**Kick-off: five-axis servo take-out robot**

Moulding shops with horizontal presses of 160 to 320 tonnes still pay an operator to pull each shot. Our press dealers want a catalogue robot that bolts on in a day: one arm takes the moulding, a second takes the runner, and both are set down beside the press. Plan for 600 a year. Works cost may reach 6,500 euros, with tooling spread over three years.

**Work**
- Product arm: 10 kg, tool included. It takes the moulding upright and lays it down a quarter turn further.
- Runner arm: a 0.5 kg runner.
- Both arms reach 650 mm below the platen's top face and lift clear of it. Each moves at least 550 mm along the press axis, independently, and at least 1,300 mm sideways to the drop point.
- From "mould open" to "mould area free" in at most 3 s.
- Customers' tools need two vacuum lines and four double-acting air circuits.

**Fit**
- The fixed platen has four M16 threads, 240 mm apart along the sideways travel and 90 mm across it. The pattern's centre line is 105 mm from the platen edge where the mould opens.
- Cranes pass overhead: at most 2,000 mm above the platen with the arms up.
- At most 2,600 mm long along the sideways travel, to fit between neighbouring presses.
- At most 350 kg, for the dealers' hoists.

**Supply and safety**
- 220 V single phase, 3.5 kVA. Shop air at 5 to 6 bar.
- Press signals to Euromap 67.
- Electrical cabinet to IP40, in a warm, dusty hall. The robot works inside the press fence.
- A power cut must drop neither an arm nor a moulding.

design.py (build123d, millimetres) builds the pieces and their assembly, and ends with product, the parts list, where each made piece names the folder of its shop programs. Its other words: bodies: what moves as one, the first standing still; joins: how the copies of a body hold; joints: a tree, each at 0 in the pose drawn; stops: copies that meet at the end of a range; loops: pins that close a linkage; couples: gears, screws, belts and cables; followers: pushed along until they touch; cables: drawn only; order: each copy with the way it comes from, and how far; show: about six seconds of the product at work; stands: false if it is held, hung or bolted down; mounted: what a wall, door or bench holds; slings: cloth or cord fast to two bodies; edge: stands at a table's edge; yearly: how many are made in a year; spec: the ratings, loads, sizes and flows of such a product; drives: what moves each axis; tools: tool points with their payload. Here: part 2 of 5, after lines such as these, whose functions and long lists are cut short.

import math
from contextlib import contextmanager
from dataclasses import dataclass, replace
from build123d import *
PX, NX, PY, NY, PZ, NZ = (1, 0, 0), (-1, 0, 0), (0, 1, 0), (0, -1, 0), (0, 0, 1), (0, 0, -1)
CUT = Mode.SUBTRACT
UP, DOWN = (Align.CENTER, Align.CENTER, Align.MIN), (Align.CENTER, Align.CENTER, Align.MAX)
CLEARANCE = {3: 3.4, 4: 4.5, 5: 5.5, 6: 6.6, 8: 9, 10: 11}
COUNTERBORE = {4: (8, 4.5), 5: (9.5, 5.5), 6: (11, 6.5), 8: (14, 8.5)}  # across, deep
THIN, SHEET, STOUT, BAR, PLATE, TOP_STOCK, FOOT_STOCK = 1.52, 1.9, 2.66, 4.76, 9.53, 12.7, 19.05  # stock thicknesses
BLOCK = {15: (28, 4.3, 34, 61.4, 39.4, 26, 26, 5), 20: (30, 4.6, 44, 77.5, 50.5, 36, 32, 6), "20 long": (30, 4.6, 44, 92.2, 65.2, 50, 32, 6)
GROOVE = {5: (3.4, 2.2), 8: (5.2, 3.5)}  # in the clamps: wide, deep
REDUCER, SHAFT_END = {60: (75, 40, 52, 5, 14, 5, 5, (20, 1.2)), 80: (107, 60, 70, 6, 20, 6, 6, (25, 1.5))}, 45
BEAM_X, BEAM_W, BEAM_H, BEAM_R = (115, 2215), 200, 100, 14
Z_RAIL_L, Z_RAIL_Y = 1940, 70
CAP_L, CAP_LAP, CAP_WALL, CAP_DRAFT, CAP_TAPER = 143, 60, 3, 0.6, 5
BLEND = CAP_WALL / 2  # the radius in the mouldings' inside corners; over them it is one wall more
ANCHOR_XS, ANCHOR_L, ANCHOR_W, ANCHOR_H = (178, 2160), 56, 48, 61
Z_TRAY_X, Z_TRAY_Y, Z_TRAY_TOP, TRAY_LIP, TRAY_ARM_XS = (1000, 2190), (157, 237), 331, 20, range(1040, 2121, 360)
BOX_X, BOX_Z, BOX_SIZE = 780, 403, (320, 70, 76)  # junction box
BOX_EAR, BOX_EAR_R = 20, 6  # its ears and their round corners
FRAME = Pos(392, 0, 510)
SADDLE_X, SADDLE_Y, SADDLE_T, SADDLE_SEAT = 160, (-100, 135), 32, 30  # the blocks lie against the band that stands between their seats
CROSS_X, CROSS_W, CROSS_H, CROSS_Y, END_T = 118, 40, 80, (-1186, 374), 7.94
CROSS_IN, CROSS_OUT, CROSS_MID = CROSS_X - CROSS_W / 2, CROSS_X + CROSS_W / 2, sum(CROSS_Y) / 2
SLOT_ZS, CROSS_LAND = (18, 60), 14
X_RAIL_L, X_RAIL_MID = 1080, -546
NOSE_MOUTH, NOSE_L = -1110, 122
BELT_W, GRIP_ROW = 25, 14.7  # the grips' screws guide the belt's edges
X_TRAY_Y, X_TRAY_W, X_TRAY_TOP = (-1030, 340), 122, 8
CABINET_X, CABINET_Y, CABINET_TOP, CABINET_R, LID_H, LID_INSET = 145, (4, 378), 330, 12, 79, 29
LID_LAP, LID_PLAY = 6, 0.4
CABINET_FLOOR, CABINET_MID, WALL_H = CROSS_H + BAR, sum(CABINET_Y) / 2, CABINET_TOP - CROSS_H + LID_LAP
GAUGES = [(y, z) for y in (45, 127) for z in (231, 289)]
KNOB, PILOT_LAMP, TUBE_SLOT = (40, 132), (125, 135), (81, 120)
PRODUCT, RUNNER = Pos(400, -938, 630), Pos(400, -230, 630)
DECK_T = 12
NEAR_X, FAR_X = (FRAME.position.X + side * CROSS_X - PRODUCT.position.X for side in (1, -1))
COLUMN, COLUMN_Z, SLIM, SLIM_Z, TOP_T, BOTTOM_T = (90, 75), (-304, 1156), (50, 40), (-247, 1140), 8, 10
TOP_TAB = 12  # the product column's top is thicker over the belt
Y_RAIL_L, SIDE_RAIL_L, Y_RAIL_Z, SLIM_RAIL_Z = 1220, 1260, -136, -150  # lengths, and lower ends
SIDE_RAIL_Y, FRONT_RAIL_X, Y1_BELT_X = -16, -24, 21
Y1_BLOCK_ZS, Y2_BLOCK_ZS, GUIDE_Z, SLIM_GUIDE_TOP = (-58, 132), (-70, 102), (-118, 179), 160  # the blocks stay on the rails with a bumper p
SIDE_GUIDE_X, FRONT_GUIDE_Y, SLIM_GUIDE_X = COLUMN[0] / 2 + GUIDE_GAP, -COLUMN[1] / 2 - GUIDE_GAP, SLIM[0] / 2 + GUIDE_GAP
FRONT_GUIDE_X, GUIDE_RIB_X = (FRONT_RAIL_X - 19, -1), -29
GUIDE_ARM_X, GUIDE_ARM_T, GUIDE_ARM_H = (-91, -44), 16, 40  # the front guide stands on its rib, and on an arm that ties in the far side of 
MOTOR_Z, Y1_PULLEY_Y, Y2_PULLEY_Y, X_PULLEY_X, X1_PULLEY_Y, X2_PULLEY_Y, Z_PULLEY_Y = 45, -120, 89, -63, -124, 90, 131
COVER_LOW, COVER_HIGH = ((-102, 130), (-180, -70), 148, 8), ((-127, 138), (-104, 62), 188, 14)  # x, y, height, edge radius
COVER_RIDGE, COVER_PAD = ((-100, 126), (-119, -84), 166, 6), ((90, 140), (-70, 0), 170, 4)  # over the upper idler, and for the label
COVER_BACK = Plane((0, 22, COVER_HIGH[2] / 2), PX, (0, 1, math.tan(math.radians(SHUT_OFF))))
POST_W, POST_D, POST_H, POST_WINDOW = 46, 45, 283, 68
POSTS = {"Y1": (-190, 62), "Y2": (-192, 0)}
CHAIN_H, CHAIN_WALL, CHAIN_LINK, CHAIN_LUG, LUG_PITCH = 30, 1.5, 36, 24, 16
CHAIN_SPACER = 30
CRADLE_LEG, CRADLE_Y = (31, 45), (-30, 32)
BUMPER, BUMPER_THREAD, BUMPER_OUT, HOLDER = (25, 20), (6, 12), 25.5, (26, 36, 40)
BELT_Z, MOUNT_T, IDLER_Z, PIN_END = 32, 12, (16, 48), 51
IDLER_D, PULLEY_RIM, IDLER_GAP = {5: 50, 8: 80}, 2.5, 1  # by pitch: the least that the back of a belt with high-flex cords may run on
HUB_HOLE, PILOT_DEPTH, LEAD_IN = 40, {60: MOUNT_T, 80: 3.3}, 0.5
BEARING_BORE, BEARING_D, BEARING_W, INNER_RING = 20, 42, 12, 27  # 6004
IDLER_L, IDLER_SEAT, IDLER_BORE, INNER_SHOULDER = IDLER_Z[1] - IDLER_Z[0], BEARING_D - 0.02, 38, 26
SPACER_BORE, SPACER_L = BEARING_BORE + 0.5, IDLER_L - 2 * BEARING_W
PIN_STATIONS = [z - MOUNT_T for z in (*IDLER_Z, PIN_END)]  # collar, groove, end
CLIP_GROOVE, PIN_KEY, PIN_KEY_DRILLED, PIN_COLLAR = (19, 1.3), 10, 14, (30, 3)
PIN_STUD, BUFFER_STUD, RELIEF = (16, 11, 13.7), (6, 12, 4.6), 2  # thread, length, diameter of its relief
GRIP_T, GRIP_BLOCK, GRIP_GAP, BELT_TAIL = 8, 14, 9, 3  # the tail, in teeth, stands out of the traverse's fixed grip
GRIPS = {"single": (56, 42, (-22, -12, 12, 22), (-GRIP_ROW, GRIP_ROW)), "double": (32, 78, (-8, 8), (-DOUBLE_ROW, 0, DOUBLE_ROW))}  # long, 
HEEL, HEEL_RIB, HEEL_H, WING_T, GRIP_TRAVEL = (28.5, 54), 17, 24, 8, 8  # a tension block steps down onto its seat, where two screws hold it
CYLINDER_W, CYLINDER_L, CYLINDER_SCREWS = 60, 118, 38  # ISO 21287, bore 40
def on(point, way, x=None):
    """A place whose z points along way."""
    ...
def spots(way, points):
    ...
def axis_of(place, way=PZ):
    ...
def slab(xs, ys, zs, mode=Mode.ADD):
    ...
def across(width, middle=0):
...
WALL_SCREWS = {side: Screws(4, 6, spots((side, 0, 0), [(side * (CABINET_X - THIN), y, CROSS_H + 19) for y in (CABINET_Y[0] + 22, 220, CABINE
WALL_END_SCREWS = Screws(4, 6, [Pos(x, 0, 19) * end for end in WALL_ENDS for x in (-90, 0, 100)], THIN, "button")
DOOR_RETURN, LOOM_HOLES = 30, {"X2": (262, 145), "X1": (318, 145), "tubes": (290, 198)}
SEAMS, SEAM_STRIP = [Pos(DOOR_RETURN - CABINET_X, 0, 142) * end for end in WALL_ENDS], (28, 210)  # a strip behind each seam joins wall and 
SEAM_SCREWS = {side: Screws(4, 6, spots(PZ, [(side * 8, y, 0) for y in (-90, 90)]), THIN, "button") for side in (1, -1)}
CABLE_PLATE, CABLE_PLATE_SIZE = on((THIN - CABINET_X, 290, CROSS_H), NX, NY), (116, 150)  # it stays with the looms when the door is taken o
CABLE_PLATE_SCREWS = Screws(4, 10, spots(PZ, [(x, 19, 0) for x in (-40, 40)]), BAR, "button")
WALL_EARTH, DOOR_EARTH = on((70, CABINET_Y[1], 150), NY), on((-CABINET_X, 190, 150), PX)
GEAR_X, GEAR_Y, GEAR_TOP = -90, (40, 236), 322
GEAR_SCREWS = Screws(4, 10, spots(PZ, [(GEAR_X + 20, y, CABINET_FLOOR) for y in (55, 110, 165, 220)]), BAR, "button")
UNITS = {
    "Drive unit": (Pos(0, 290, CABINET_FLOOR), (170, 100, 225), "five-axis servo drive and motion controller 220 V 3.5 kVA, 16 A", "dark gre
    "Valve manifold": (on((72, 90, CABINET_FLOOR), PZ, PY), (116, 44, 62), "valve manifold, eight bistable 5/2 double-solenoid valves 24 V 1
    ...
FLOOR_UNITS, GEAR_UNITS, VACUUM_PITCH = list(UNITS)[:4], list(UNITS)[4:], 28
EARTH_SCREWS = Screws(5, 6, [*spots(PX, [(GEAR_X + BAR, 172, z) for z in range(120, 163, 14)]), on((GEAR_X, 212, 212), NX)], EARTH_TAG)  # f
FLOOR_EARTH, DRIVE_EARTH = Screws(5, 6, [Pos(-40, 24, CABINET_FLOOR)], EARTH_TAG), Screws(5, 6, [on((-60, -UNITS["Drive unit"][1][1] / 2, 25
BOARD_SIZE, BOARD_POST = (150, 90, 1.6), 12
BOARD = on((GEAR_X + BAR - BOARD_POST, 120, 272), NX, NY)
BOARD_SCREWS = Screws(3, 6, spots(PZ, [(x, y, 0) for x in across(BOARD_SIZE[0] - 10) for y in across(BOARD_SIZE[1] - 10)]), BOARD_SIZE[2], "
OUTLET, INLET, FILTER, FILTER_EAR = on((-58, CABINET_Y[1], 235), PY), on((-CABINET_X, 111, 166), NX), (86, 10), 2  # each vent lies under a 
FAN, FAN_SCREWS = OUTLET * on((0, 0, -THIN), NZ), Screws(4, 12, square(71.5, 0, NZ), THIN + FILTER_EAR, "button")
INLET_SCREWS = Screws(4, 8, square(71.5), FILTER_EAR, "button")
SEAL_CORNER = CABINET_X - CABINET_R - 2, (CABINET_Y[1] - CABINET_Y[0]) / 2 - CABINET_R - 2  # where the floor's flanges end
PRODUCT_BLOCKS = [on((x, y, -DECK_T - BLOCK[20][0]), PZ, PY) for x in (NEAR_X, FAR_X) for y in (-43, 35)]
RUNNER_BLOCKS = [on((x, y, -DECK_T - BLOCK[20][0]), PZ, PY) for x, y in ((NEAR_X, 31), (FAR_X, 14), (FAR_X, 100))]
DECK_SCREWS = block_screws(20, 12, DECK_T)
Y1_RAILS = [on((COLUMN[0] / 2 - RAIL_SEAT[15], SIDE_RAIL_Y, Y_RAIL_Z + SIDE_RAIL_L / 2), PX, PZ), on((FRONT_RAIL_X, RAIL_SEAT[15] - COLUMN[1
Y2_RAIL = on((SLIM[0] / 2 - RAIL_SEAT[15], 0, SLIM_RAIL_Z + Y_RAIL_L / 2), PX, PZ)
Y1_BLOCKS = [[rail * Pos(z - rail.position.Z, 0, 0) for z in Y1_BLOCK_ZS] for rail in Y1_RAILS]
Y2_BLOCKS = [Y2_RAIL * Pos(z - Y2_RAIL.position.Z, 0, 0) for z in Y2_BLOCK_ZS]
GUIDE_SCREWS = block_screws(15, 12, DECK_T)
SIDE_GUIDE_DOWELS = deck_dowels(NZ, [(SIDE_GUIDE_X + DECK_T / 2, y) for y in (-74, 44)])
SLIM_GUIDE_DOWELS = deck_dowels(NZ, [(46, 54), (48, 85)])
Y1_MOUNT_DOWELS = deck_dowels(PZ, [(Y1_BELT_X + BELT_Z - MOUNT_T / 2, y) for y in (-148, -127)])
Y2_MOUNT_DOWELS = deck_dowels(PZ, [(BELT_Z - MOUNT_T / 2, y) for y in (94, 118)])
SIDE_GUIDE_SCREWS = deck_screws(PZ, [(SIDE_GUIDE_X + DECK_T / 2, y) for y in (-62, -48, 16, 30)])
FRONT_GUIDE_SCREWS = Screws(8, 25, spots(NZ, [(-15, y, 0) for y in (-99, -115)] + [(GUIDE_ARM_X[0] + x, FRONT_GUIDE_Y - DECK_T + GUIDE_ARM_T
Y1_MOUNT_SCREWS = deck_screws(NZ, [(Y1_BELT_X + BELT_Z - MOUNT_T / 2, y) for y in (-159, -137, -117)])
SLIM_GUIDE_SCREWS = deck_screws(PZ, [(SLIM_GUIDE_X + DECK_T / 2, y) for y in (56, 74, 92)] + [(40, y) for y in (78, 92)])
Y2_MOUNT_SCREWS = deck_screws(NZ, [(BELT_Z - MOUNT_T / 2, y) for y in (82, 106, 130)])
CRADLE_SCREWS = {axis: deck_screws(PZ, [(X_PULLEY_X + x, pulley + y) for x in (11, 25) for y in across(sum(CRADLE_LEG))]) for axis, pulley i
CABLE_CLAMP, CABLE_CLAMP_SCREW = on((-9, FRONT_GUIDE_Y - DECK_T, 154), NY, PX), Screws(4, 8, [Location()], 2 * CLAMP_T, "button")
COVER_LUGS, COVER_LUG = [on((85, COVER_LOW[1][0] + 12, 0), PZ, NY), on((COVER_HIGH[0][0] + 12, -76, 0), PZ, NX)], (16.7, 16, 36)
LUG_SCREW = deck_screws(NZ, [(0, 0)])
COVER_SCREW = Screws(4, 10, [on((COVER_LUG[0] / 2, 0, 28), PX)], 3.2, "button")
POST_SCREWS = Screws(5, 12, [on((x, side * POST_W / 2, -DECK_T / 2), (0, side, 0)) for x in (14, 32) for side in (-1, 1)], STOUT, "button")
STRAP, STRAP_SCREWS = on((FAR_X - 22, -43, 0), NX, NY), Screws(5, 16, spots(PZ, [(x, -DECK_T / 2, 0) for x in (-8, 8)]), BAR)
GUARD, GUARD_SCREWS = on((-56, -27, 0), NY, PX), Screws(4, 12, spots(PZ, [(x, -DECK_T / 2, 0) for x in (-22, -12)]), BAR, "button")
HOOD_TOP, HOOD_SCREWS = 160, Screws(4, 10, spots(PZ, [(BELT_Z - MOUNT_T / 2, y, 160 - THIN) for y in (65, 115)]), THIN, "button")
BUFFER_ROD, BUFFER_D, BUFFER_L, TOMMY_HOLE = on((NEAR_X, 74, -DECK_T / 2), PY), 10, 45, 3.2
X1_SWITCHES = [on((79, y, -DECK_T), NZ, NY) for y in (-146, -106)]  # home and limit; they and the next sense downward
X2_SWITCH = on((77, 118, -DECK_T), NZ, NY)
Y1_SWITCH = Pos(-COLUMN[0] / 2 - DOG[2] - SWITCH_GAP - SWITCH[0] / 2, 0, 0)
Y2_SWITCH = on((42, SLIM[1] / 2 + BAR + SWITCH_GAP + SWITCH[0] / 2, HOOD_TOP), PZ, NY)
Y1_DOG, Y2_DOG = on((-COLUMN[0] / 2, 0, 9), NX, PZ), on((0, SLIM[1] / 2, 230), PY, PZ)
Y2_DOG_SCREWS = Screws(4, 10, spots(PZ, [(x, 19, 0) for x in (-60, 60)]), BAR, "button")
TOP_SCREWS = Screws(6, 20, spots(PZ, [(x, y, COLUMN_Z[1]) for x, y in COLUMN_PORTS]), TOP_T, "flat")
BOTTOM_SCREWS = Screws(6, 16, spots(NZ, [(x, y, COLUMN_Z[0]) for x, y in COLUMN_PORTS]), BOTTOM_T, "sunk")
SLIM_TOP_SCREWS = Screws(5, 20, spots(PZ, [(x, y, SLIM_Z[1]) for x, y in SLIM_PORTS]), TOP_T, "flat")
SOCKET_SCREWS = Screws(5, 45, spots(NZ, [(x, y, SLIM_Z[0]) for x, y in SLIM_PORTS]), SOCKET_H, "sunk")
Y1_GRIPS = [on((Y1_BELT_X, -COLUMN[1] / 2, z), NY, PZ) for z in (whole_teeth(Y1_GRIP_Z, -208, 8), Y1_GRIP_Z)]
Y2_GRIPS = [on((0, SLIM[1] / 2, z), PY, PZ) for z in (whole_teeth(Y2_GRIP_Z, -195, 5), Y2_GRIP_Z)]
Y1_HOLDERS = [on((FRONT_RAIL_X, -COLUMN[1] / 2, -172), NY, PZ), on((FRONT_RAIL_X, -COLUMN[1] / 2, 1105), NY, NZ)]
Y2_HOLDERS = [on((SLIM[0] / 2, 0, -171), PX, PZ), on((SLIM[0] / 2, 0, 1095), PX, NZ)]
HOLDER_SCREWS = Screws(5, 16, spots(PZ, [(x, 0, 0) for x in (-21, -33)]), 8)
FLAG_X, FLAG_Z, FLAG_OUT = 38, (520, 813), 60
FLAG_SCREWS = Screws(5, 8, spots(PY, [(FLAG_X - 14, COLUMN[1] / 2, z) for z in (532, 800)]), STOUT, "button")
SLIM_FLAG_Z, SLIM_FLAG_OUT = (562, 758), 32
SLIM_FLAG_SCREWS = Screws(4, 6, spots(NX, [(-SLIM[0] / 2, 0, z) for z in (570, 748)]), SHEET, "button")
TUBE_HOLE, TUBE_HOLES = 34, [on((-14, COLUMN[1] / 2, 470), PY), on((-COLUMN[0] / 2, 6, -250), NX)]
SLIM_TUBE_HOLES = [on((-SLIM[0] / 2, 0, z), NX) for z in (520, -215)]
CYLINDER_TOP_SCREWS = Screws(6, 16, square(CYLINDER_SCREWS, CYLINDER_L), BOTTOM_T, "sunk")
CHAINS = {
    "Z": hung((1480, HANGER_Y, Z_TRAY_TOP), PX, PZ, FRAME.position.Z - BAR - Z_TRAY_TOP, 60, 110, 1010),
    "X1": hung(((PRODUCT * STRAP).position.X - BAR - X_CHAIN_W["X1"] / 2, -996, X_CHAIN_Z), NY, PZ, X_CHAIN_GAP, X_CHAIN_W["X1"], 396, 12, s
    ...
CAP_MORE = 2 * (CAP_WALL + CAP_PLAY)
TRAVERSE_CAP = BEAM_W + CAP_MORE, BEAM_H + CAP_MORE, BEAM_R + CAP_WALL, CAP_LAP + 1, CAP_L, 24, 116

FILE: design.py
CROSSWISE_CAP = 2 * CROSS_OUT + CAP_MORE, CROSS_H + CAP_MORE, 5 + CAP_WALL, NOSE_MOUTH - CROSS_Y[0] + END_T, NOSE_L, 28, 170
TRAVERSE_NOTCH, CROSSWISE_NOTCH = (BEAM_W, BEAM_H, 24, 36, 3, 6), (2 * CROSS_OUT, CROSS_H, 17, 40, 3, 5)


def cap_body(width, height, radius, lap, length, chin, recess, inset):
    """A cap along z, y up: it laps over the beam and then narrows; its end leans back to the chin, and is sunk between two cheeks."""
    lean, first = chin / height, inset + lap * math.tan(math.radians(CAP_DRAFT))
    with BuildPart(mode=Mode.PRIVATE) as body:
        for z, less in ((0, inset), (lap, first), (length + 20, first + (length + 20 - lap) * math.tan(math.radians(CAP_TAPER)))):
            with BuildSketch(Plane.XY.offset(z)):
                RectangleRounded(width - 2 * less, height - 2 * less, radius - inset)
        loft(ruled=True)
        face = Plane((0, 0, length - chin / 2 + 6 - inset * math.hypot(1, lean)), x_dir=PX, z_dir=(0, -lean, 1))
        split(bisect_by=face, keep=Keep.BOTTOM)
        fillet(body.faces().filter_by(face).sort_by(Axis.Z)[-1].edges(), 0.7 * radius - inset)
        half = recess / 2 + inset * 0.4
        extrude(face * (Plane.XZ * outline((-half - 16, 4), (-half, -12, 4 + inset), (half, -12, 4 + inset), (half + 16, 4))), height, both=True, mode=CUT)
        fillet(body.edges(Select.NEW), BLEND + CAP_WALL - inset)
    return body.part, face.offset(-12)


def cap_notch(width, height, drop, length, lean, radius):
    """What is open on top of the lap; its floor rises by so much toward the end."""
    with BuildPart(mode=Mode.PRIVATE) as notch:
        prism(outline((height / 2 - drop, -1), (height, -1), (height, length), (height / 2 - drop + lean, length, radius)), "x", across(2 * width))
    return notch.part


def cap_details(face, label, xs, height):
    """The label's recess, and a row of short grooves over and under it."""
    extrude(face * window(across(label[0]), across(label[1]), 4), 1, dir=NZ, mode=CUT)
    for x in xs:
        for side in (-1, 1):
            extrude(face * window(across(4, x), across(11, side * (height / 2 - 14)), 1.8), 1, dir=NZ, mode=CUT)


def make_traverse_cap(drilled=True):
    outside, face = cap_body(*TRAVERSE_CAP, 0)
    with BuildPart() as cap:
        add(outside)
        add(cap_body(*TRAVERSE_CAP, CAP_WALL)[0], mode=CUT)
        add(cap_notch(*TRAVERSE_NOTCH), mode=CUT)  # clears the anchor
        cap_details(face, (102, 30), range(-44, 45, 22), BEAM_H - 10)
        if drilled:
            rounds(CLEARANCE[4], (-1, 5), CAP_SCREWS.places, CUT)
    return cap.part


def anchor_block(inner):
    Box(ANCHOR_L, ANCHOR_W, ANCHOR_H, align=UP)
    prism(window((-21.5, 21.5), (-ANCHOR_W, -2), 6), "z", (ANCHOR_SCREWS.clamped, ANCHOR_H), CUT)
    ANCHOR_SCREWS.clear()
    ANCHOR_DOWELS.clear()
    tapped([on((inner * ANCHOR_L / 2, 8, Z_BUMPER_HEIGHT), (inner, 0, 0))], *BUMPER_THREAD)


def make_home_anchor():
    grip = ANCHORS[0].inverse() * Z_GRIPS[1]
    screw = draw_screw(8, ANCHOR_LUG).moved(grip)
    lug = screw.places[0].position.X - ANCHOR_LUG, screw.places[0].position.X
    with BuildPart() as anchor:
        anchor_block(1)
        slab((lug[0], -ANCHOR_L / 2), across(ANCHOR_W), (ANCHOR_STEP, ANCHOR_H))
        slab(lug, (ANCHOR_W / 2, ANCHOR_W / 2 + ANCHOR_OUT), (ANCHOR_STEP, ANCHOR_H))
        screw.clear()
        HOLD_SCREWS.moved(grip).tap()
    return anchor.part


def make_far_anchor():
    with BuildPart() as anchor:
        anchor_block(-1)
        grip_screws("single", 8).moved(Z_GRIPS[0]).within(ANCHORS[1]).tap()
        tapped(spots(PX, [(ANCHOR_L / 2, y, 11) for y in (-14, 4)]), 6, 4)  # spare
    return anchor.part


def make_tray_arm():
    reach = Z_TRAY_Y[1] - BEAM_W / 2 + 4
    with BuildPart() as arm:
        prism(folded(BAR, BAR, (BAR / 2, 95), (BAR / 2, -BAR / 2), (reach, -BAR / 2)), "x", across(40))
        ARM_SCREWS.clear()
        Z_TRAY_SCREWS.tap(BAR)
    return arm.part


Z_TRAY = Pos(sum(Z_TRAY_X) / 2, sum(Z_TRAY_Y) / 2, Z_TRAY_TOP)


def make_traverse_tray():
    half = (Z_TRAY_Y[1] - Z_TRAY_Y[0] + SHEET) / 2 + 5
    with BuildPart() as tray:
        prism(folded(SHEET, SHEET, (-half, TRAY_LIP), (-half, -SHEET / 2), (half, -SHEET / 2), (half, TRAY_LIP)), "x", across(Z_TRAY_X[1] - Z_TRAY_X[0]))
        Z_TRAY_SCREWS.moved(*TRAY_ARMS).within(Z_TRAY).clear()
        CHAINS["Z"].screws[0].within(Z_TRAY).clinch(SHEET)
    return tray.part


def make_junction_box():
    x, y, z = (BOX_SIZE[0] - THIN) / 2, (BOX_SIZE[1] - THIN) / 2, BOX_SIZE[2] - THIN / 2
    with BuildPart() as box:
        prism(folded(THIN, THIN, (-x - BOX_EAR, THIN / 2), (-x, THIN / 2), (-x, z), (x, z), (x, THIN / 2), (x + BOX_EAR, THIN / 2)), "y", across(BOX_FLAP[1]))
        corners = box.edges().filter_by(Axis.Z).group_by(Axis.X)
        fillet(corners[0] + corners[-1], BOX_EAR_R)
        prism(folded(THIN, THIN, (-y, 0), (-y, z), (y, z), (y, 0)), "x", across(BOX_FLAP[0]))
        BOX_SCREWS.clear()
        for name, place in BOX_PARTS.items():
            rounds(PANEL_PARTS[name][0] + 0.3, (-THIN, 0), [place], CUT)
        rounds(GROMMET, (-THIN, 0), [BOX_HOLE], CUT)
        rounds(5, (0, THIN), [BOX_EARTH], CUT)
    return box.part


def make_dog():
    with BuildPart() as dog:
        Box(*DOG, align=UP)
        DOG_SCREWS.clear()
    return dog.part


def make_area_strip():
    with BuildPart() as strip:
        Box(AREA_L, *DOG[1:], align=UP)
        AREA_SCREWS.clear()
    return strip.part


def make_crosswise_dog():
    top = PRODUCT.position.Z - DECK_T - SWITCH[2] - SWITCH_GAP - (FRAME * X_DOGS["X1"]).position.Z - SHEET / 2
    with BuildPart() as dog:
        prism(folded(SHEET, SHEET, (-8, SHEET / 2), (top, SHEET / 2), (top, 20)), "x", across(40))
        for place in X_DOG_SCREWS.places:  # slots, to set the switching point
            prism(window(across(12, place.position.X), across(CLEARANCE[4]), 2), "z", (0, SHEET), CUT)
    return dog.part


def make_runner_dog():
    """A strip that is sensed for as long as the arm is clear of the mould."""
    with BuildPart() as dog:
        prism(window(across(160), (BELT_W / 2 + 1, 48), 2), "z", (0, BAR))
        Y2_DOG_SCREWS.clear()
    return dog.part


# ================================================================ belt drives
def drive_seat(axis, frame=Location()):
    """The bore for the reducer's pilot, its screws, and the threads of the idler pins."""
    drive = DRIVES[axis]
    place = frame.inverse() * drive.place
    rounds(HUB_HOLE, (0, MOUNT_T), [place], CUT)
    rounds(REDUCER[drive.frame][1], (0, PILOT_DEPTH[drive.frame]), [place], CUT)
    flange_screws(drive.frame).moved(place).clear()
    tapped([place * pin for pin in drive.pins], PIN_STUD[0], MOUNT_T, through=True)


def idler(pitch):
    r, seat, bore = IDLER_D[pitch] / 2, IDLER_SEAT / 2, IDLER_BORE / 2
    end = [(bore, BEARING_W), (seat, BEARING_W), (seat, LEAD_IN), (seat + LEAD_IN, 0), (r - LEAD_IN, 0), (r, LEAD_IN)]
    with BuildPart() as wheel:
        turned(*end, *[(radius, IDLER_L - z) for radius, z in end[::-1]])
    return wheel.part


def make_idler():
    return idler(5)


def make_large_idler():
    return idler(8)


def make_bearing_spacer():
    with BuildPart() as spacer:
        rounds(INNER_SHOULDER, (0, SPACER_L))
        rounds(SPACER_BORE, (0, SPACER_L), mode=CUT)
    return spacer.part


def stud(m, length, neck):
    """The profile of a threaded end under z = 0, with its chamfer and relief."""
    tip = min(0.1 * m, 1)
    return (0, -length), (m / 2 - tip, -length), (m / 2, tip - length), (m / 2, -RELIEF), (neck / 2, -RELIEF), (neck / 2, 0)


def make_idler_pin():
    (collar, groove, end), r, (floor, width) = PIN_STATIONS, BEARING_BORE / 2, CLIP_GROOVE
    with BuildPart() as pin:
        turned(*stud(*PIN_STUD), (PIN_COLLAR[0] / 2, 0), (PIN_COLLAR[0] / 2, PIN_COLLAR[1]), (INNER_SHOULDER / 2, PIN_COLLAR[1]), (INNER_SHOULDER / 2, collar), (r, collar),
               (r, groove), (floor / 2, groove), (floor / 2, groove + width), (r, groove + width), (r, end - 0.5), (r - 0.5, end), (0, end))
        rounds(PIN_KEY, (end - PIN_KEY_DRILLED, end), mode=CUT)
        hexagon(PIN_KEY, (end - PIN_KEY, end), CUT)
    return pin.part


def grooves(kind, pitch):
    count = int(GRIPS[kind][0] / pitch) // 2
    return [k * pitch for k in range(-count, count + 1)]


def toothed_plate(kind, pitch, drilled=True):
    length, width, _, _ = GRIPS[kind]
    with BuildPart() as plate:
        Box(length, width, GRIP_T, align=UP)
        with Locations(*[(x, 0, GRIP_T) for x in grooves(kind, pitch)]):
            Box(GROOVE[pitch][0], width, GROOVE[pitch][1], align=DOWN, mode=CUT)
        if drilled:
            grip_screws(kind, pitch, drawn=kind == "single").clear()
    return plate.part


def make_coarse_toothed_plate():
    return toothed_plate("single", 8)


def make_fine_toothed_plate():
    return toothed_plate("single", 5)


def make_double_toothed_plate():
    return toothed_plate("double", 5)


def make_clamp_block():
    with BuildPart() as block:
        Box(*GRIPS["single"][:2], GRIP_BLOCK, align=UP)
        replace(grip_screws("single", 8), clamped=GRIP_BLOCK).clear()
    return block.part


def make_double_clamp_block():
    with BuildPart() as block:
        Box(*GRIPS["double"][:2], BAR, align=UP)
        grip_screws("double", 5).clear()
    return block.part


def tension_block(pitch):
    """About the middle of its toothed plate's underside."""
    (length, width, _, _), back = GRIPS["single"], belt_back(pitch)
    top, slot = HEEL_H, CLEARANCE[HOLD_SCREWS.m]
    with BuildPart() as block:
        prism(outline((-length / 2, back), (HEEL[0], back), (HEEL[0], 0), (HEEL[1], 0), (HEEL[1], top), (-length / 2, top)), "y", across(width))
        for side in (-1, 1):  # wings
            prism(window((HEEL[0] + 2, HEEL[1] + 10), sorted((side * HEEL_RIB / 2, side * width)), 4.5), "z", (WING_T, top), CUT)
        with BuildSketch():
            with Locations(*HOLD_SCREWS.places):
                SlotCenterToCenter(GRIP_TRAVEL, slot)
        extrude(amount=WING_T, mode=CUT)
        grip_screws("single", pitch, drawn=True).tap(top - back)
        tapped([draw_screw(pitch, 0).places[0] * Pos(0, 0, -GRIP_GAP)], 6, 21)
    return block.part


def make_tension_block():
    return tension_block(8)


def make_fine_tension_block():
    return tension_block(5)


# ================================================================ crosswise frame and cabinet
def make_traverse_carriage():
    drive = DRIVES["Z"]
    land, (x, y) = Z_PULLEY_Y - drive.land, drive.idler
    with BuildPart() as plate:
        prism(window(across(2 * SADDLE_X), SADDLE_Y, 4), "z", (-SADDLE_SEAT, 0))
        slab(across(2 * SADDLE_X), across(2 * Z_RAIL_Y - BLOCK[20][2]), (-SADDLE_T, 0))
        with BuildSketch():  # idlers and pulley
            with Locations((0, Z_PULLEY_Y + y)):
                SlotCenterToCenter(2 * x, IDLER_D[drive.pitch] + 6)
                Rectangle(PULLEY_WAY, -2 * y, align=(Align.CENTER, Align.MIN))
        extrude(amount=-SADDLE_T, mode=CUT)
        slab(across(2 * SADDLE_X), across(12, land), (-SADDLE_T, -6), CUT)  # the belt's way
        for screws in (*Z_BLOCK_SCREWS, *BEAM_SCREWS):
            screws.clear()
        for screws in (Z_MOUNT_SCREWS, SWITCH_PLATE_SCREWS.moved(SWITCH_PLATE), SWITCH_SCREWS.moved(AREA_SWITCH), HOLDER_SCREWS.moved(X2_HOLDER)):
            screws.tap()
        BEAM_DOWELS.seat()
        Z_MOUNT_DOWELS.seat()
    return plate.part


def make_traverse_drive_plate():
    with BuildPart() as plate:
        half = [(85, 2, 6), (85, SADDLE_Y[1], 6), (44, SADDLE_Y[1], 9), (44, Z_PULLEY_Y + 44, 6)]
        prism(outline(*half, *[(-x, y, r) for x, y, r in half[::-1]]), "z", (0, MOUNT_T))
        Z_MOUNT_DOWELS.clear(MOUNT_T)
        drive_seat("Z", FRAME)
        Z_MOUNT_SCREWS.clear()
    return plate.part


def make_switch_plate():
    with BuildPart() as plate:
        prism(window((-20, 20), (-18, 22), 3), "z", (0, BAR))
        SWITCH_PLATE_SCREWS.clear()
        SWITCH_SCREWS.moved(Z_SWITCH).tap(BAR)
    return plate.part

def cross_section(side):
    """The extruded section, its two slots (slot 8) toward side."""
    w, lip, slots = CROSS_W / 2, CROSS_W / 2 - 3, []
    for z in SLOT_ZS:
        slots += [(w, z - 4), (lip, z - 4), (lip, z - 7), (lip - 6, z - 7), (lip - 6, z + 7), (lip, z + 7), (lip, z + 4), (w, z + 4)]
    outer = [(-w, 0, 1), (w, 0, 4), *slots, (w, CROSS_H, 4), (-w, CROSS_H, 1)]
    low, high = SLOT_ZS[0] + 11, SLOT_ZS[1] - 11
    inner = [(7 - w, CROSS_LAND, 2), (6, CROSS_LAND, 2), (6, low, 2), (w - 4, low, 2), (w - 4, high, 2), (6, high, 2), (6, CROSS_H - CROSS_LAND, 2), (7 - w, CROSS_H - CROSS_LAND, 2)]
    return [outline(*[(side * c[0], *c[1:]) for c in corners]) for corners in (outer, inner)]


def cross_beam(side):
    place = Pos(side * CROSS_X, CROSS_MID, 0)
    own = lambda screws: replace(screws, places=[p for p in screws.places if p.position.X * side > 0]).within(place)
    outer, inner = cross_section(side)
    with BuildPart() as beam:
        prism(outer, "y", across(CROSS_Y[1] - CROSS_Y[0]))
        prism(inner, "y", across(CROSS_Y[1] - CROSS_Y[0]), CUT)
        rail_seat(20, X_RAIL_L, place.inverse() * X_RAILS[side < 0], shoulder=side > 0)
        own(BEAM_DOWELS).clear(CROSS_LAND)
        for screws in (rail_screws(20, X_RAIL_L).moved(*X_RAILS), *BEAM_SCREWS, HANGER_SCREWS, FLOOR_SCREWS, NOSE_SCREWS.moved(NOSE), PILLAR_STUDS):
            own(screws).tap(CROSS_LAND)
        own(END_SCREWS.moved(*END_PLATES)).tap()
        if side > 0:
            own(X_DOG_SCREWS.moved(*X_DOGS.values())).tap()
        else:
            own(grip_screws("double", 5).moved(X_GRIP)).tap()
            own(HOLD_SCREWS.moved(*X_DRAWN.values())).tap()
    return beam.part


def make_near_beam():
    return cross_beam(1)


def make_far_beam():
    return cross_beam(-1)


def end_plate():
    prism(window(across(2 * CROSS_OUT), across(CROSS_H), 6), "z", (0, END_T))
    END_SCREWS.clear()


def make_front_plate():
    with BuildPart() as plate:
        end_plate()
        tapped([END_PLATES[0].inverse() * STOP_ROD], 6, END_T, through=True)
    return plate.part


def make_rear_plate():
    with BuildPart() as plate:
        end_plate()
        for axis, more in X_DRAW_MORE.items():
            draw_screw(5, END_T, more).moved(X_DRAWN[axis]).within(END_PLATES[1]).clear()
    return plate.part


def make_crosswise_cap(drilled=True):
    outside, face = cap_body(*CROSSWISE_CAP, 0)
    with BuildPart() as cap:
        add(outside)
        add(cap_body(*CROSSWISE_CAP, CAP_WALL)[0], mode=CUT)
        add(cap_notch(*CROSSWISE_NOTCH), mode=CUT)
        cap_details(face, (130, 24), (-50, 0, 50), CROSS_H - 4)
        if drilled:
            rounds(CLEARANCE[4], (-1, 5), NOSE_SCREWS.places, CUT)
    return cap.part


X_TRAY = Pos(-CROSS_OUT, sum(X_TRAY_Y) / 2, X_TRAY_TOP)


def make_crosswise_tray():
    t = SHEET / 2
    with BuildPart() as tray:
        prism(folded(SHEET, SHEET, (-t, TRAY_LIP), (-t, -t), (-X_TRAY_W, -t), (-X_TRAY_W, TRAY_LIP)), "y", across(X_TRAY_Y[1] - X_TRAY_Y[0]))
        X_TRAY_SCREWS.within(X_TRAY).clear()
        for axis in ("X1", "X2"):
            CHAINS[axis].screws[0].within(FRAME * X_TRAY).clinch(SHEET)
    return tray.part


HANGER = Pos(0, HANGER_Y, 0)


def make_chain_hanger():
    with BuildPart() as plate:
        prism(window(across(2 * CROSS_OUT), [y - HANGER_Y for y in HANGER_YS], 4), "z", (-BAR, 0))
        prism(window(across(PULLEY_WAY), across(PULLEY_WAY, Z_PULLEY_Y - HANGER_Y), 20), "z", (-BAR, 0), CUT)
        rounds(CABLE_HOLE[2], (-BAR, 0), [Pos(CABLE_HOLE[0], CABLE_HOLE[1] - HANGER_Y)], CUT)
        HANGER_SCREWS.within(HANGER).clear()
        CHAINS["Z"].screws[1].within(FRAME * HANGER).tap(BAR)
    return plate.part


CABINET = Pos(0, CABINET_MID, CROSS_H)
CABINET_L = CABINET_Y[1] - CABINET_Y[0]
UNIT_PLACES = {name: [unit[0]] + [unit[0] * Pos(0, -VACUUM_PITCH)] * (name == "Vacuum generator") for name, unit in UNITS.items()}
UNIT_SCREWS = {name: unit_screws(unit[1][0] + 12) for name, unit in (UNITS | BOX_UNITS).items()}


def make_cabinet_floor():
    x, y, t = CABINET_X - THIN - BAR / 2, CABINET_L / 2 - THIN - BAR / 2, BAR / 2
    with BuildPart() as floor:
        prism(folded(BAR, BAR, (-x, 32), (-x, t), (x, t), (x, 32)), "y", across(2 * SEAL_CORNER[1]))
        prism(folded(BAR, BAR, (-y, 32), (-y, t), (y, t), (y, 32)), "x", across(2 * SEAL_CORNER[0]))
        prism(window(across(81.4), across(81.4, Z_PULLEY_Y - CABINET_MID), 5.7), "z", (0, BAR), CUT)  # close round the traverse reducer
        rounds(CABLE_HOLE[2], (0, BAR), [Pos(CABLE_HOLE[0], CABLE_HOLE[1] - CABINET_MID)], CUT)
        rounds(CLEARANCE[6], (0, BAR), [Pos(x, y - CABINET_MID) for x, y in PILLARS], CUT)
        FLOOR_SCREWS.within(CABINET).clear()
        for screws in (*WALL_SCREWS.values(), WALL_END_SCREWS, CABLE_PLATE_SCREWS.moved(CABLE_PLATE), GEAR_SCREWS, FLOOR_EARTH, *[UNIT_SCREWS[name].moved(*UNIT_PLACES[name]) for name in FLOOR_UNITS]):
            screws.within(CABINET).tap(BAR)
    return floor.part


def wall_spots(side, points):
    return [CABINET.inverse() * on((side * CABINET_X, y, z), (side, 0, 0)) for y, z in points]


def vent(place):
    for k in range(-3, 4):
        extrude(CABINET.inverse() * place * window(across(60), across(6, 11 * k), 2.5), THIN, dir=axis_of(place, NZ), mode=CUT)


def make_cabinet_wall():
    x, y, start = CABINET_X - THIN / 2, (CABINET_L - THIN) / 2, DOOR_RETURN - CABINET_X + 0.3
    with BuildPart() as wall:
        prism(folded(THIN, CABINET_R - THIN, (start, -y), (x, -y), (x, y), (start, y)), "z", (0, WALL_H))
        with Locations(*wall_spots(1, GAUGES)):
            Box(27.2, 27.2, THIN, align=DOWN, mode=CUT)
        rounds(16.2, (-THIN, 0), wall_spots(1, [KNOB]), CUT)
        rounds(12.2, (-THIN, 0), wall_spots(1, [PILOT_LAMP]), CUT)
        prism(window(across(20, TUBE_SLOT[0] - CABINET_MID), across(7, TUBE_SLOT[1] - CROSS_H), 3), "x", (x - THIN, x + THIN), CUT)
        vent(OUTLET)
        for screws in (WALL_SCREWS[1], WALL_END_SCREWS, SEAM_SCREWS[1].moved(*SEAMS), FAN_SCREWS.moved(FAN)):
            screws.within(CABINET).clear()
        rounds(5, (0, THIN), [CABINET.inverse() * WALL_EARTH], CUT)
    return wall.part


def make_cabinet_door():
    x, y, start = THIN / 2 - CABINET_X, (CABINET_L - THIN) / 2, DOOR_RETURN - CABINET_X
    with BuildPart() as door:
        prism(folded(THIN, CABINET_R - THIN, (start, -y), (x, -y), (x, y), (start, y)), "z", (0, WALL_H))
        WALL_SCREWS[-1].within(CABINET).clear()
        rounds(5, (0, THIN), [CABINET.inverse() * DOOR_EARTH], CUT)
        prism(window(across(CABLE_PLATE_SIZE[0] + 1, CABLE_PLATE.position.Y - CABINET_MID), (-5, CABLE_PLATE_SIZE[1] + 0.5), 3), "x", (x - THIN, x + THIN), CUT)
        SEAM_SCREWS[-1].moved(*SEAMS).within(CABINET).clear()
        vent(INLET)
        INLET_SCREWS.moved(INLET).within(CABINET).clinch(THIN)
    return door.part


def make_seam_strip():
    with BuildPart() as strip:
        prism(window(*map(across, SEAM_STRIP), 3), "z", (-BAR, 0))
        for screws in SEAM_SCREWS.values():
            screws.tap(BAR)
    return strip.part


LOOM_GROMMETS = [CABLE_PLATE.inverse() * on((CABLE_PLATE.position.X - BAR, y, z), NX) for y, z in LOOM_HOLES.values()]


def make_cable_plate():
    with BuildPart() as plate:
        prism(window(across(CABLE_PLATE_SIZE[0]), (0, CABLE_PLATE_SIZE[1]), 3), "z", (0, BAR))
        rounds(GROMMET, (-BAR, 0), LOOM_GROMMETS, CUT)
        CABLE_PLATE_SCREWS.clear()
    return plate.part


PILLAR_L = CABINET_TOP + LID_SEAT - CABINET_FLOOR


def make_pillar():
    with BuildPart() as pillar:
        hexagon(PILLAR_FLATS, (0, PILLAR_L))
        tapped([Pos(0, 0, PILLAR_L), on((0, 0, 0), NZ)], 6, 16)
    return pillar.part


def lid_body(inset):
    out = LID_PLAY + CAP_WALL - inset
    width, length, rim = 2 * (CABINET_X + out), CABINET_L + 2 * out, 8
    with BuildPart(mode=Mode.PRIVATE) as body:
        for z, less in ((0, 0), (rim - inset / 5, 0.3), (LID_H - inset, LID_INSET - inset / 3)):
            with BuildSketch(Plane.XY.offset(z)):
                RectangleRounded(width - 2 * less, length - 2 * less, CABINET_R + out + less / 4)
        loft(ruled=True)
        fillet(body.faces().sort_by(Axis.Z)[-1].edges(), 12 - inset)
        top = LID_H - inset
        prism(outline((-84 - inset, top + 1), (-70 - inset, top - 6, 4 + inset), (70 + inset, top - 6, 4 + inset), (84 + inset, top + 1)), "y", across(CABINET_L), CUT)
        fillet(body.edges(Select.NEW), BLEND + CAP_WALL - inset)
    return body.part


LID_SEATS = [Pos(x, y - CABINET_MID, LID_SEAT) for x, y in PILLARS]
SCOOP, SCOOP_WALL = (7, 8.5, 0.9), 2.2


def scoop(wall, z):
    """The well for a screw, from z over its seat on the pillar: its inside, or with the wall its outside."""
    floor, top, corner = (radius + wall for radius in SCOOP)
    with BuildPart(mode=Mode.PRIVATE) as well:
        turned((0, z), (floor, z, corner), (top, z + LID_H), (0, z + LID_H))
    return well.part


def lid_room():
    with BuildPart(mode=Mode.PRIVATE) as room:
        add(lid_body(CAP_WALL))
        with Locations(*LID_SEATS):
            add(scoop(SCOOP_WALL, 0), mode=CUT)
        fillet(room.edges(Select.NEW), BLEND / 2)  # as at the root of a rib
    return room.part


def make_cabinet_lid(hollow=True):
    with BuildPart() as lid:
        add(lid_body(0))
        with Locations(*LID_SEATS):
            add(scoop(0, CAP_WALL), mode=CUT)
        if hollow:
            add(lid_room(), mode=CUT)
            rounds(8.6, (0, CAP_WALL), LID_SEATS, CUT)
    return lid.part


GEAR = Pos(GEAR_X, sum(GEAR_Y) / 2, CABINET_FLOOR)


def make_gear_plate():
    with BuildPart() as plate:
        prism(folded(BAR, BAR, (BAR / 2, GEAR_TOP - CABINET_FLOOR), (BAR / 2, BAR / 2), (32, BAR / 2)), "y", across(GEAR_Y[1] - GEAR_Y[0]))
        GEAR_SCREWS.within(GEAR).clear()
        for name in GEAR_UNITS:
            UNIT_SCREWS[name].moved(*UNIT_PLACES[name]).within(GEAR).tap(BAR)
        rounds(4.2, (0, BAR), BOARD_SCREWS.moved(BOARD * Pos(0, 0, -BOARD_POST)).within(GEAR).places, CUT)
        EARTH_SCREWS.within(GEAR).tap(BAR)
    return plate.part


def make_relay_board():
    with BuildPart() as board:
        Box(*BOARD_SIZE, align=UP)
        rounds(3.2, (0, BOARD_SIZE[2]), BOARD_SCREWS.places, CUT)
    return board.part


# ================================================================ arm carriages
def deck_holes(axis, blocks, *sets):
    cradle = X1_PULLEY_Y if axis == "X1" else X2_PULLEY_Y
    prism(window(across(62, X_PULLEY_X), across(62, cradle), 4), "z", (-DECK_T, 0), CUT)
    for screws in (DECK_SCREWS.moved(*blocks), CRADLE_SCREWS[axis], *sets):
        screws.clear()
    POST_SCREWS.moved(Pos(*POSTS["Y" + axis[1]])).tap()


def make_product_carriage():
    left, right, front, rear = FAR_X - 22, NEAR_X + 22, COVER_LOW[1][0] + 4, BUFFER_ROD.position.Y
    post, (post_front, post_rear) = POSTS["Y1"][0] + 4, across(POST_W, POSTS["Y1"][1])
    notch = SIDE_GUIDE_X + DECK_T + 1.5
    with BuildPart() as deck:
        prism(outline((-100, front, 6), (right, front, 6), (right, rear, 3), (63, rear, 3), (63, 8, 2), (notch, 8, 4), (notch, -40, 4), (63, -40, 2), (63, -108, 4), (39, -108, 2), (39, -130, 4), (0, -130, 4),
                      (0, -79, 2), (-54, -79, 4), (-54, post_rear, 3), (post, post_rear), (post, post_front), (left, post_front, 2), (left, -92, 6), (-100, -92, 6)), "z", (-DECK_T, 0))
        deck_holes("X1", PRODUCT_BLOCKS, SIDE_GUIDE_SCREWS, FRONT_GUIDE_SCREWS, Y1_MOUNT_SCREWS, LUG_SCREW.moved(*COVER_LUGS))
        SIDE_GUIDE_DOWELS.seat(DECK_T)
        Y1_MOUNT_DOWELS.seat(DECK_T)
        STRAP_SCREWS.moved(STRAP).tap()
        SWITCH_SCREWS.moved(*X1_SWITCHES, Y1_SWITCH).tap(DECK_T)
        tapped([BUFFER_ROD], 6, 14)
    return deck.part


def make_runner_carriage():
    left, right, front, rear = FAR_X - 22, NEAR_X + 22, GUARD.position.Y, 150
    post, (post_front, post_rear) = POSTS["Y2"][0] + 4, across(POST_W)
    notch = SLIM_GUIDE_X + DECK_T + 1.5
    with BuildPart() as deck:
        prism(outline((left, front), (-62, front, 2), (-62, 25, 4), (-21, 25, 2), (-21, 82, 4), (18, 82, 3), (18, 74, 2), (35, 74, 4), (35, 46, 2), (notch, 46, 4), (notch, -8, 2), (right, -8, 3), (right, 92, 6),
                      (88, 92, 6), (88, rear, 6), (left, rear, 6), (left, post_rear, 2), (post, post_rear), (post, post_front), (left, post_front, 2)), "z", (-DECK_T, 0))
        deck_holes("X2", RUNNER_BLOCKS, SLIM_GUIDE_SCREWS, Y2_MOUNT_SCREWS)
        SLIM_GUIDE_DOWELS.seat(DECK_T)
        Y2_MOUNT_DOWELS.seat(DECK_T)
        GUARD_SCREWS.moved(GUARD).tap()
        SWITCH_SCREWS.moved(X2_SWITCH).tap(DECK_T)
    return deck.part


def cradle(axis, frame):
    """Holds a crosswise drive under the carriage plate."""
    top, x, ear = DECK_T + X_FLANGE[axis], DRIVES[axis].idler[0], PIN_COLLAR[0] / 2
    (inner, outer), (front, rear) = CRADLE_LEG, CRADLE_Y
    half = [(x + ear, front, ear), (x + ear, 7, 8), (outer, 7, 8.1), (outer, rear, 0)]
    with BuildPart() as part:
        prism(outline(*half, *[(-a, b, r) for a, b, r in half[::-1]]), "z", (0, MOUNT_T))
        for side in (-1, 1):  # legs
            slab((side * inner, side * outer), (4, rear), (top, 0))
        drive_seat(axis, DRIVES[axis].place)
        CRADLE_SCREWS[axis].moved(frame).within(DRIVES[axis].place).tap()
    return part.part


def make_deep_cradle():
    return cradle("X1", PRODUCT)


def make_shallow_cradle():
    return cradle("X2", RUNNER)


def make_side_guide():
    front, rear = across(40, SIDE_RAIL_Y)
    with BuildPart() as guide:
        prism(outline((front, GUIDE_Z[0]), (rear, GUIDE_Z[0]), (50, -40, 6), (50, -DECK_T), (rear, -DECK_T, 3.5), (rear, GUIDE_Z[1]), (front, GUIDE_Z[1]), (front, -DECK_T, 3.5),
                      (-80, -DECK_T), (-80, -40, 6)), "x", (SIDE_GUIDE_X, SIDE_GUIDE_X + DECK_T))
        GUIDE_SCREWS.moved(*Y1_BLOCKS[0]).clear()
        SIDE_GUIDE_SCREWS.tap()
        SIDE_GUIDE_DOWELS.clear()
    return guide.part


def make_front_guide():
    back = FRONT_GUIDE_Y - DECK_T
    with BuildPart() as guide:
        slab(FRONT_GUIDE_X, (back, FRONT_GUIDE_Y), GUIDE_Z)
        prism(outline((back + 1, -1), (back + 1, 116), (back, 116), (back, 110, 8), (-124, 24), (-124, 0), (back - 12.2, 0), (back - 12.2, 7, 6), (back, 7, 6), (back, -1)), "x", (GUIDE_RIB_X, FRONT_GUIDE_X[1]))
        slab((GUIDE_ARM_X[1], FRONT_GUIDE_X[0]), (back, FRONT_GUIDE_Y), (0, GUIDE_ARM_H))
        slab(GUIDE_ARM_X, (back, back + GUIDE_ARM_T), (0, GUIDE_ARM_H))
        GUIDE_SCREWS.moved(*Y1_BLOCKS[1]).clear()
        FRONT_GUIDE_SCREWS.tap()
        CABLE_CLAMP_SCREW.moved(CABLE_CLAMP).tap()
    return guide.part


def make_runner_guide():
    with BuildPart() as guide:
        prism(outline((-22, GUIDE_Z[0]), (42, GUIDE_Z[0]), (42, -78, 8), (100, -40), (100, -DECK_T), (42, -DECK_T, 4.2), (42, SLIM_GUIDE_TOP), (-22, SLIM_GUIDE_TOP)), "x", (SLIM_GUIDE_X, SLIM_GUIDE_X + DECK_T))
        slab((BELT_Z + 1, SLIM_GUIDE_X), (27, 100), (-40, -DECK_T))  # a wide seat under the carriage plate
        GUIDE_SCREWS.moved(*Y2_BLOCKS).clear()
        SLIM_GUIDE_SCREWS.tap()
        SLIM_GUIDE_DOWELS.clear()
    return guide.part


def make_product_drive_plate():
    x = Y1_BELT_X + BELT_Z
    with BuildPart() as plate:
        prism(outline((-166, 0), (-104, 0, 3.5), (-104, -42, 10), (-68, -42, 10), (-68, 132, 10), (-104, 132, 10), (-166, 88, 6)), "x", (x - MOUNT_T, x))
        drive_seat("Y1", PRODUCT)
        Y1_MOUNT_SCREWS.tap()
        Y1_MOUNT_DOWELS.clear()
    return plate.part


def make_runner_drive_plate():
    with BuildPart() as plate:
        prism(outline((138, 0), (138, HOOD_TOP - THIN, 9), (48, HOOD_TOP - THIN, 4), (48, 126, 8), (32, 110, 8), (32, -20, 8), (70, -20, 8), (70, 0, 3.5)), "x", (BELT_Z - MOUNT_T, BELT_Z))
        drive_seat("Y2", RUNNER)
        Y2_MOUNT_SCREWS.tap()
        Y2_MOUNT_DOWELS.clear()
        rounds(20, (-MOUNT_T, 0), [on((BELT_Z, 123, 92), PX)], CUT)  # motor cables
        HOOD_SCREWS.tap()
    return plate.part


def cover_step(xs, ys, height, radius, inset):
    with BuildPart(mode=Mode.PRIVATE) as step:
        extrude(window((xs[0] + inset, xs[1] - inset), (ys[0] + inset, ys[1] - inset), radius - inset + 4), height - inset, dir=PZ, taper=1)
        fillet(step.faces().sort_by(Axis.Z)[-1].edges(), radius - inset)
    return step.part


def cover_body(inset):
    with BuildPart(mode=Mode.PRIVATE) as body:
        add(cover_step(*COVER_LOW, inset))
        for step in (COVER_RIDGE, COVER_HIGH, COVER_PAD):
            add(cover_step(*step, inset))
            fillet([edge for edge in body.edges(Select.NEW) if edge.center().Z > 1], BLEND + inset)
        split(bisect_by=COVER_BACK, keep=Keep.BOTTOM)
    return body.part


def cover_windows():
    """Their upright edges lean by a little over the shut-off angle."""
    with BuildPart(mode=Mode.PRIVATE) as windows:
        prism(outline((-172, -1), (-72, -1), (-77, 92, 4), (-130.5, 92, BLEND), (-131.6, 112, 3), (-166, 112, 3)), "x", (100, 170))  # reducer and motor leads
        prism(outline((-31.5, -1), (40, -1), (40, 116), (-25, 116, 6)), "x", (-160, -110))  # cables and tubes
        split(bisect_by=COVER_BACK, keep=Keep.BOTTOM)
    return windows.part


def make_product_cover(drilled=True):
    with BuildPart() as cover:
        add(cover_body(0))
        add(cover_body(CAP_WALL), mode=CUT)
        prism(window((-56, 66), (-88, 60), 8), "z", (COVER_HIGH[2] - 8, COVER_HIGH[2]), CUT)  # the column
        add(cover_windows(), mode=CUT)
        if drilled:
            rounds(CLEARANCE[4], (-1, 5), COVER_SCREW.moved(*COVER_LUGS).places, CUT)
    return cover.part


def make_cover_lug():
    with BuildPart() as lug:
        Box(*COVER_LUG, align=UP)
        LUG_SCREW.tap()
        COVER_SCREW.tap(COVER_LUG[0])
    return lug.part


def make_runner_hood():
    x, y, z, low = SLIM_GUIDE_X + DECK_T - THIN / 2, 142, HOOD_TOP - THIN / 2, 95
    with BuildPart() as hood:
        prism(folded(THIN, 10, (44, z), (y, z), (y, low)), "x", (-22, x - 4))
        prism(folded(THIN, THIN, (x - 10, z), (x, z), (x, low)), "y", (44, y - 14))
        prism(outline((y - 14, low), (y, low), (y, z - 14), (y - 10, z - 4), (y - 14, z - 4)), "x", across(THIN, x))
        slab((-23, 23), (43, 48), (z - THIN, z + THIN), CUT)  # the belt's tension block comes down here
        HOOD_SCREWS.clear()
        SWITCH_SCREWS.moved(Y2_SWITCH).clinch(THIN)
    return hood.part


def make_chain_post():
    y, t = (POST_W + STOUT) / 2, STOUT / 2
    with BuildPart() as post:
        prism(folded(STOUT, STOUT, (POST_D - 5, -y), (-t, -y), (-t, y), (POST_D - 5, y)), "z", (-DECK_T, POST_H))
        prism(outline((POST_D, 140), (POST_D, POST_H + 1), (12, POST_H + 1)), "y", across(2 * POST_W), CUT)
        slab((-STOUT, 4), across(2 * POST_W), (-DECK_T, POST_WINDOW), CUT)
        POST_SCREWS.clear()
        for screws in (CHAINS["Y2"].screws[0], CHAINS["X2"].screws[1]):
            screws.within(RUNNER * Pos(*POSTS["Y2"])).clinch(STOUT)
    return post.part


def make_chain_spacer():
    with BuildPart() as spacer:
        Box(CHAIN_LUG, CHAIN_H, CHAIN_SPACER, align=UP)
        rounds(CLEARANCE[4], (0, CHAIN_SPACER), [Pos(0, y) for y in across(LUG_PITCH)], CUT)
    return spacer.part


def make_chain_strap():
    with BuildPart() as strap:
        prism(window(across(40), (-DECK_T - 2, 110), 4), "z", (0, BAR))
        STRAP_SCREWS.clear()
        CHAINS["X1"].screws[1].within(PRODUCT * STRAP).tap(BAR)
    return strap.part


def make_chain_guard():
    with BuildPart() as guard:
        prism(window((-28, 30), (-147, 78), 2), "z", (0, BAR))
        GUARD_SCREWS.clear()
    return guard.part

def buffer_rod(length):
    with BuildPart() as rod:
        turned(*stud(*BUFFER_STUD), (BUFFER_D / 2, 0), (BUFFER_D / 2, length - 0.5), (BUFFER_D / 2 - 0.5, length), (0, length))
        tapped([Pos(0, 0, length)], *BUMPER_THREAD)
        rounds(TOMMY_HOLE, across(BUFFER_D), [on((0, 0, 5), PY)], CUT)
    return rod.part


def make_buffer_rod():
    return buffer_rod(BUFFER_L)


def make_stop_rod():
    return buffer_rod(STOP_L)


# ================================================================ columns
def column_section(size, walls, boss, flutes):
    """An extruded tube with a boss in each corner, and flutes in its front."""
    x, y = size[0] / 2, size[1] / 2
    left, right, front, rear, a, b = walls[0] - x, x - walls[1], walls[2] - y, y - walls[3], x - boss[0], y - boss[1]
    inner = [(-a, front), (a, front), (a, -b), (right, -b), (right, b), (a, b), (a, rear), (-a, rear), (-a, b), (left, b), (left, -b), (-a, -b)]
    face = [(middle + side, depth - y) for middle in flutes for side, depth in ((-1.5, 0), (-0.7, 0.8), (0.7, 0.8), (1.5, 0))]
    return outline((-x, -y, 2.5), *face, (x, -y, 2.5), (x, y, 2.5), (-x, y, 2.5)), outline(*[(*corner, 1.5) for corner in inner])


COLUMN_WALLS, SLIM_WALLS = (5, 9.5, 9.5, 5), (5, 8.5, 5, 3.5)
PRODUCT_SECTION, RUNNER_SECTION = (COLUMN, COLUMN_WALLS, (13, 13), ()), (SLIM, SLIM_WALLS, (13.5, 11), range(-15, 16, 6))


def tap_walls(section, *sets):
    """Taps through the wall, or blind where a screw meets a corner boss."""
    size, walls, boss, _ = section
    for screws in sets:
        way = screws.places[0].z_axis.direction
        k = int(abs(way.X) > 0.5)  # the axis that runs across this wall
        wall = walls[(way.X > 0) if k else 2 + (way.Y > 0)]
        for corner in (False, True):
            if places := [p for p in screws.places if (abs(tuple(p.position)[k]) > size[k] / 2 - boss[k]) == corner]:
                replace(screws, places=places).tap(None if corner else wall + 2)


def make_product_column():
    outer, inner = column_section(*PRODUCT_SECTION)
    with BuildPart() as column:
        prism(outer, "z", COLUMN_Z)
        prism(inner, "z", COLUMN_Z, CUT)
        rail_seat(15, SIDE_RAIL_L, Y1_RAILS[0], shoulder=1)
        rail_seat(15, Y_RAIL_L, Y1_RAILS[1])
        tap_walls(PRODUCT_SECTION, rail_screws(15, SIDE_RAIL_L).moved(Y1_RAILS[0]), rail_screws(15, Y_RAIL_L).moved(Y1_RAILS[1]), HOLDER_SCREWS.moved(*Y1_HOLDERS),
                  grip_screws("single", 8).moved(Y1_GRIPS[0]), HOLD_SCREWS.moved(Y1_GRIPS[1]), FLAG_SCREWS, DOG_SCREWS.moved(Y1_DOG))
        TOP_SCREWS.tap()
        BOTTOM_SCREWS.tap()
        tapped(spots(NY, [(x, -COLUMN[1] / 2, COLUMN_Z[0] + 12) for x in (-18, 18)]), 5, COLUMN_WALLS[2], through=True)  # for a tube clamp
        rounds(TUBE_HOLE, (-COLUMN_WALLS[0], 0), TUBE_HOLES, CUT)
        lead_in(TUBE_HOLE, TUBE_HOLES)
    return column.part


def make_runner_column():
    outer, inner = column_section(*RUNNER_SECTION)
    with BuildPart() as column:
        prism(outer, "z", SLIM_Z)
        prism(inner, "z", SLIM_Z, CUT)
        rail_seat(15, Y_RAIL_L, Y2_RAIL, shoulder=1)
        tap_walls(RUNNER_SECTION, rail_screws(15, Y_RAIL_L).moved(Y2_RAIL), HOLDER_SCREWS.moved(*Y2_HOLDERS), grip_screws("single", 5).moved(Y2_GRIPS[0]),
                  HOLD_SCREWS.moved(Y2_GRIPS[1]), SLIM_FLAG_SCREWS, Y2_DOG_SCREWS.moved(Y2_DOG), CHAINS["Y2"].screws[1].within(RUNNER))
        SLIM_TOP_SCREWS.tap()
        SOCKET_SCREWS.tap()
        rounds(14, (-SLIM_WALLS[0], 0), SLIM_TUBE_HOLES, CUT)
    return column.part


def make_product_top():
    x, y = COLUMN[0] / 2, COLUMN[1] / 2
    with BuildPart() as top:
        prism(outline((-x, y, 3), (-x, -y, 3), (Y1_BELT_X - 21, -y, 4), (Y1_BELT_X - 21, -y - 26, 3), (x, -y - 26, 3), (x, y, 3)), "z", (0, TOP_T))
        prism(window((Y1_BELT_X - 15, x - 3), (-y - 23, -y - 1), 3), "z", (TOP_T, TOP_TAB))
        for screws in (TOP_SCREWS, draw_screw(8, TOP_TAB).moved(Y1_GRIPS[1])):
            screws.within(Pos(0, 0, COLUMN_Z[1])).clear()
    return top.part


def make_runner_top():
    with BuildPart() as top:
        prism(window(across(SLIM[0]), (-SLIM[1] / 2, SLIM[1] / 2 + 26), 3), "z", (0, TOP_T))
        for screws in (SLIM_TOP_SCREWS, draw_screw(5, TOP_T).moved(Y2_GRIPS[1])):
            screws.within(Pos(0, 0, SLIM_Z[1])).clear()
    return top.part


def make_bumper_holder(drilled=True):
    width, out, height = HOLDER
    with BuildPart() as holder:
        prism(outline((0, 0), (0, out), (-14, out), (-height, 20), (-height, 0)), "y", across(width))
        if drilled:
            HOLDER_SCREWS.clear()
            rounds(COUNTERBORE[5][0], (HOLDER_SCREWS.clamped, out), HOLDER_SCREWS.places, CUT)
            tapped([on((0, 0, BUMPER_OUT), PX)], *BUMPER_THREAD)
    return holder.part


FLAG = Pos(FLAG_X, COLUMN[1] / 2, sum(FLAG_Z) / 2)


def make_product_chain_bracket():
    t = STOUT / 2
    with BuildPart() as bracket:
        prism(folded(STOUT, STOUT, (-24, t), (t, t), (t, FLAG_OUT)), "z", across(FLAG_Z[1] - FLAG_Z[0]))
        for z in (575, 590):  # for cable ties
            prism(window((9, FLAG_OUT - 6), across(7, z - FLAG.position.Z), 2), "x", (0, STOUT), CUT)
        FLAG_SCREWS.within(FLAG).clear()
        CHAINS["Y1"].screws[1].within(PRODUCT * FLAG).clinch(STOUT)
    return bracket.part


SLIM_FLAG = Pos(-SLIM[0] / 2, 0, sum(SLIM_FLAG_Z) / 2)


def make_runner_chain_bracket():
    t, front = SHEET / 2, -SLIM[1] / 2 - 3.5
    with BuildPart() as bracket:
        prism(folded(SHEET, SHEET, (-t, SLIM[1] / 2), (-t, front), (-SLIM_FLAG_OUT, front)), "z", across(SLIM_FLAG_Z[1] - SLIM_FLAG_Z[0]))
        SLIM_FLAG_SCREWS.within(SLIM_FLAG).clear()
        CHAINS["Y2"].screws[1].within(RUNNER * SLIM_FLAG).clear()
    return bracket.part


# ================================================================ wrist and gripper
def make_wrist_flange():
    with BuildPart() as flange:
        prism(window(across(COLUMN[0]), across(COLUMN[1]), 2.5), "z", (0, BOTTOM_T))
        CYLINDER_TOP_SCREWS.within(Pos(0, 0, CYLINDER_L)).clear()
        BOTTOM_SCREWS.within(Pos(0, 0, COLUMN_Z[0] - BOTTOM_T)).clear()
    return flange.part
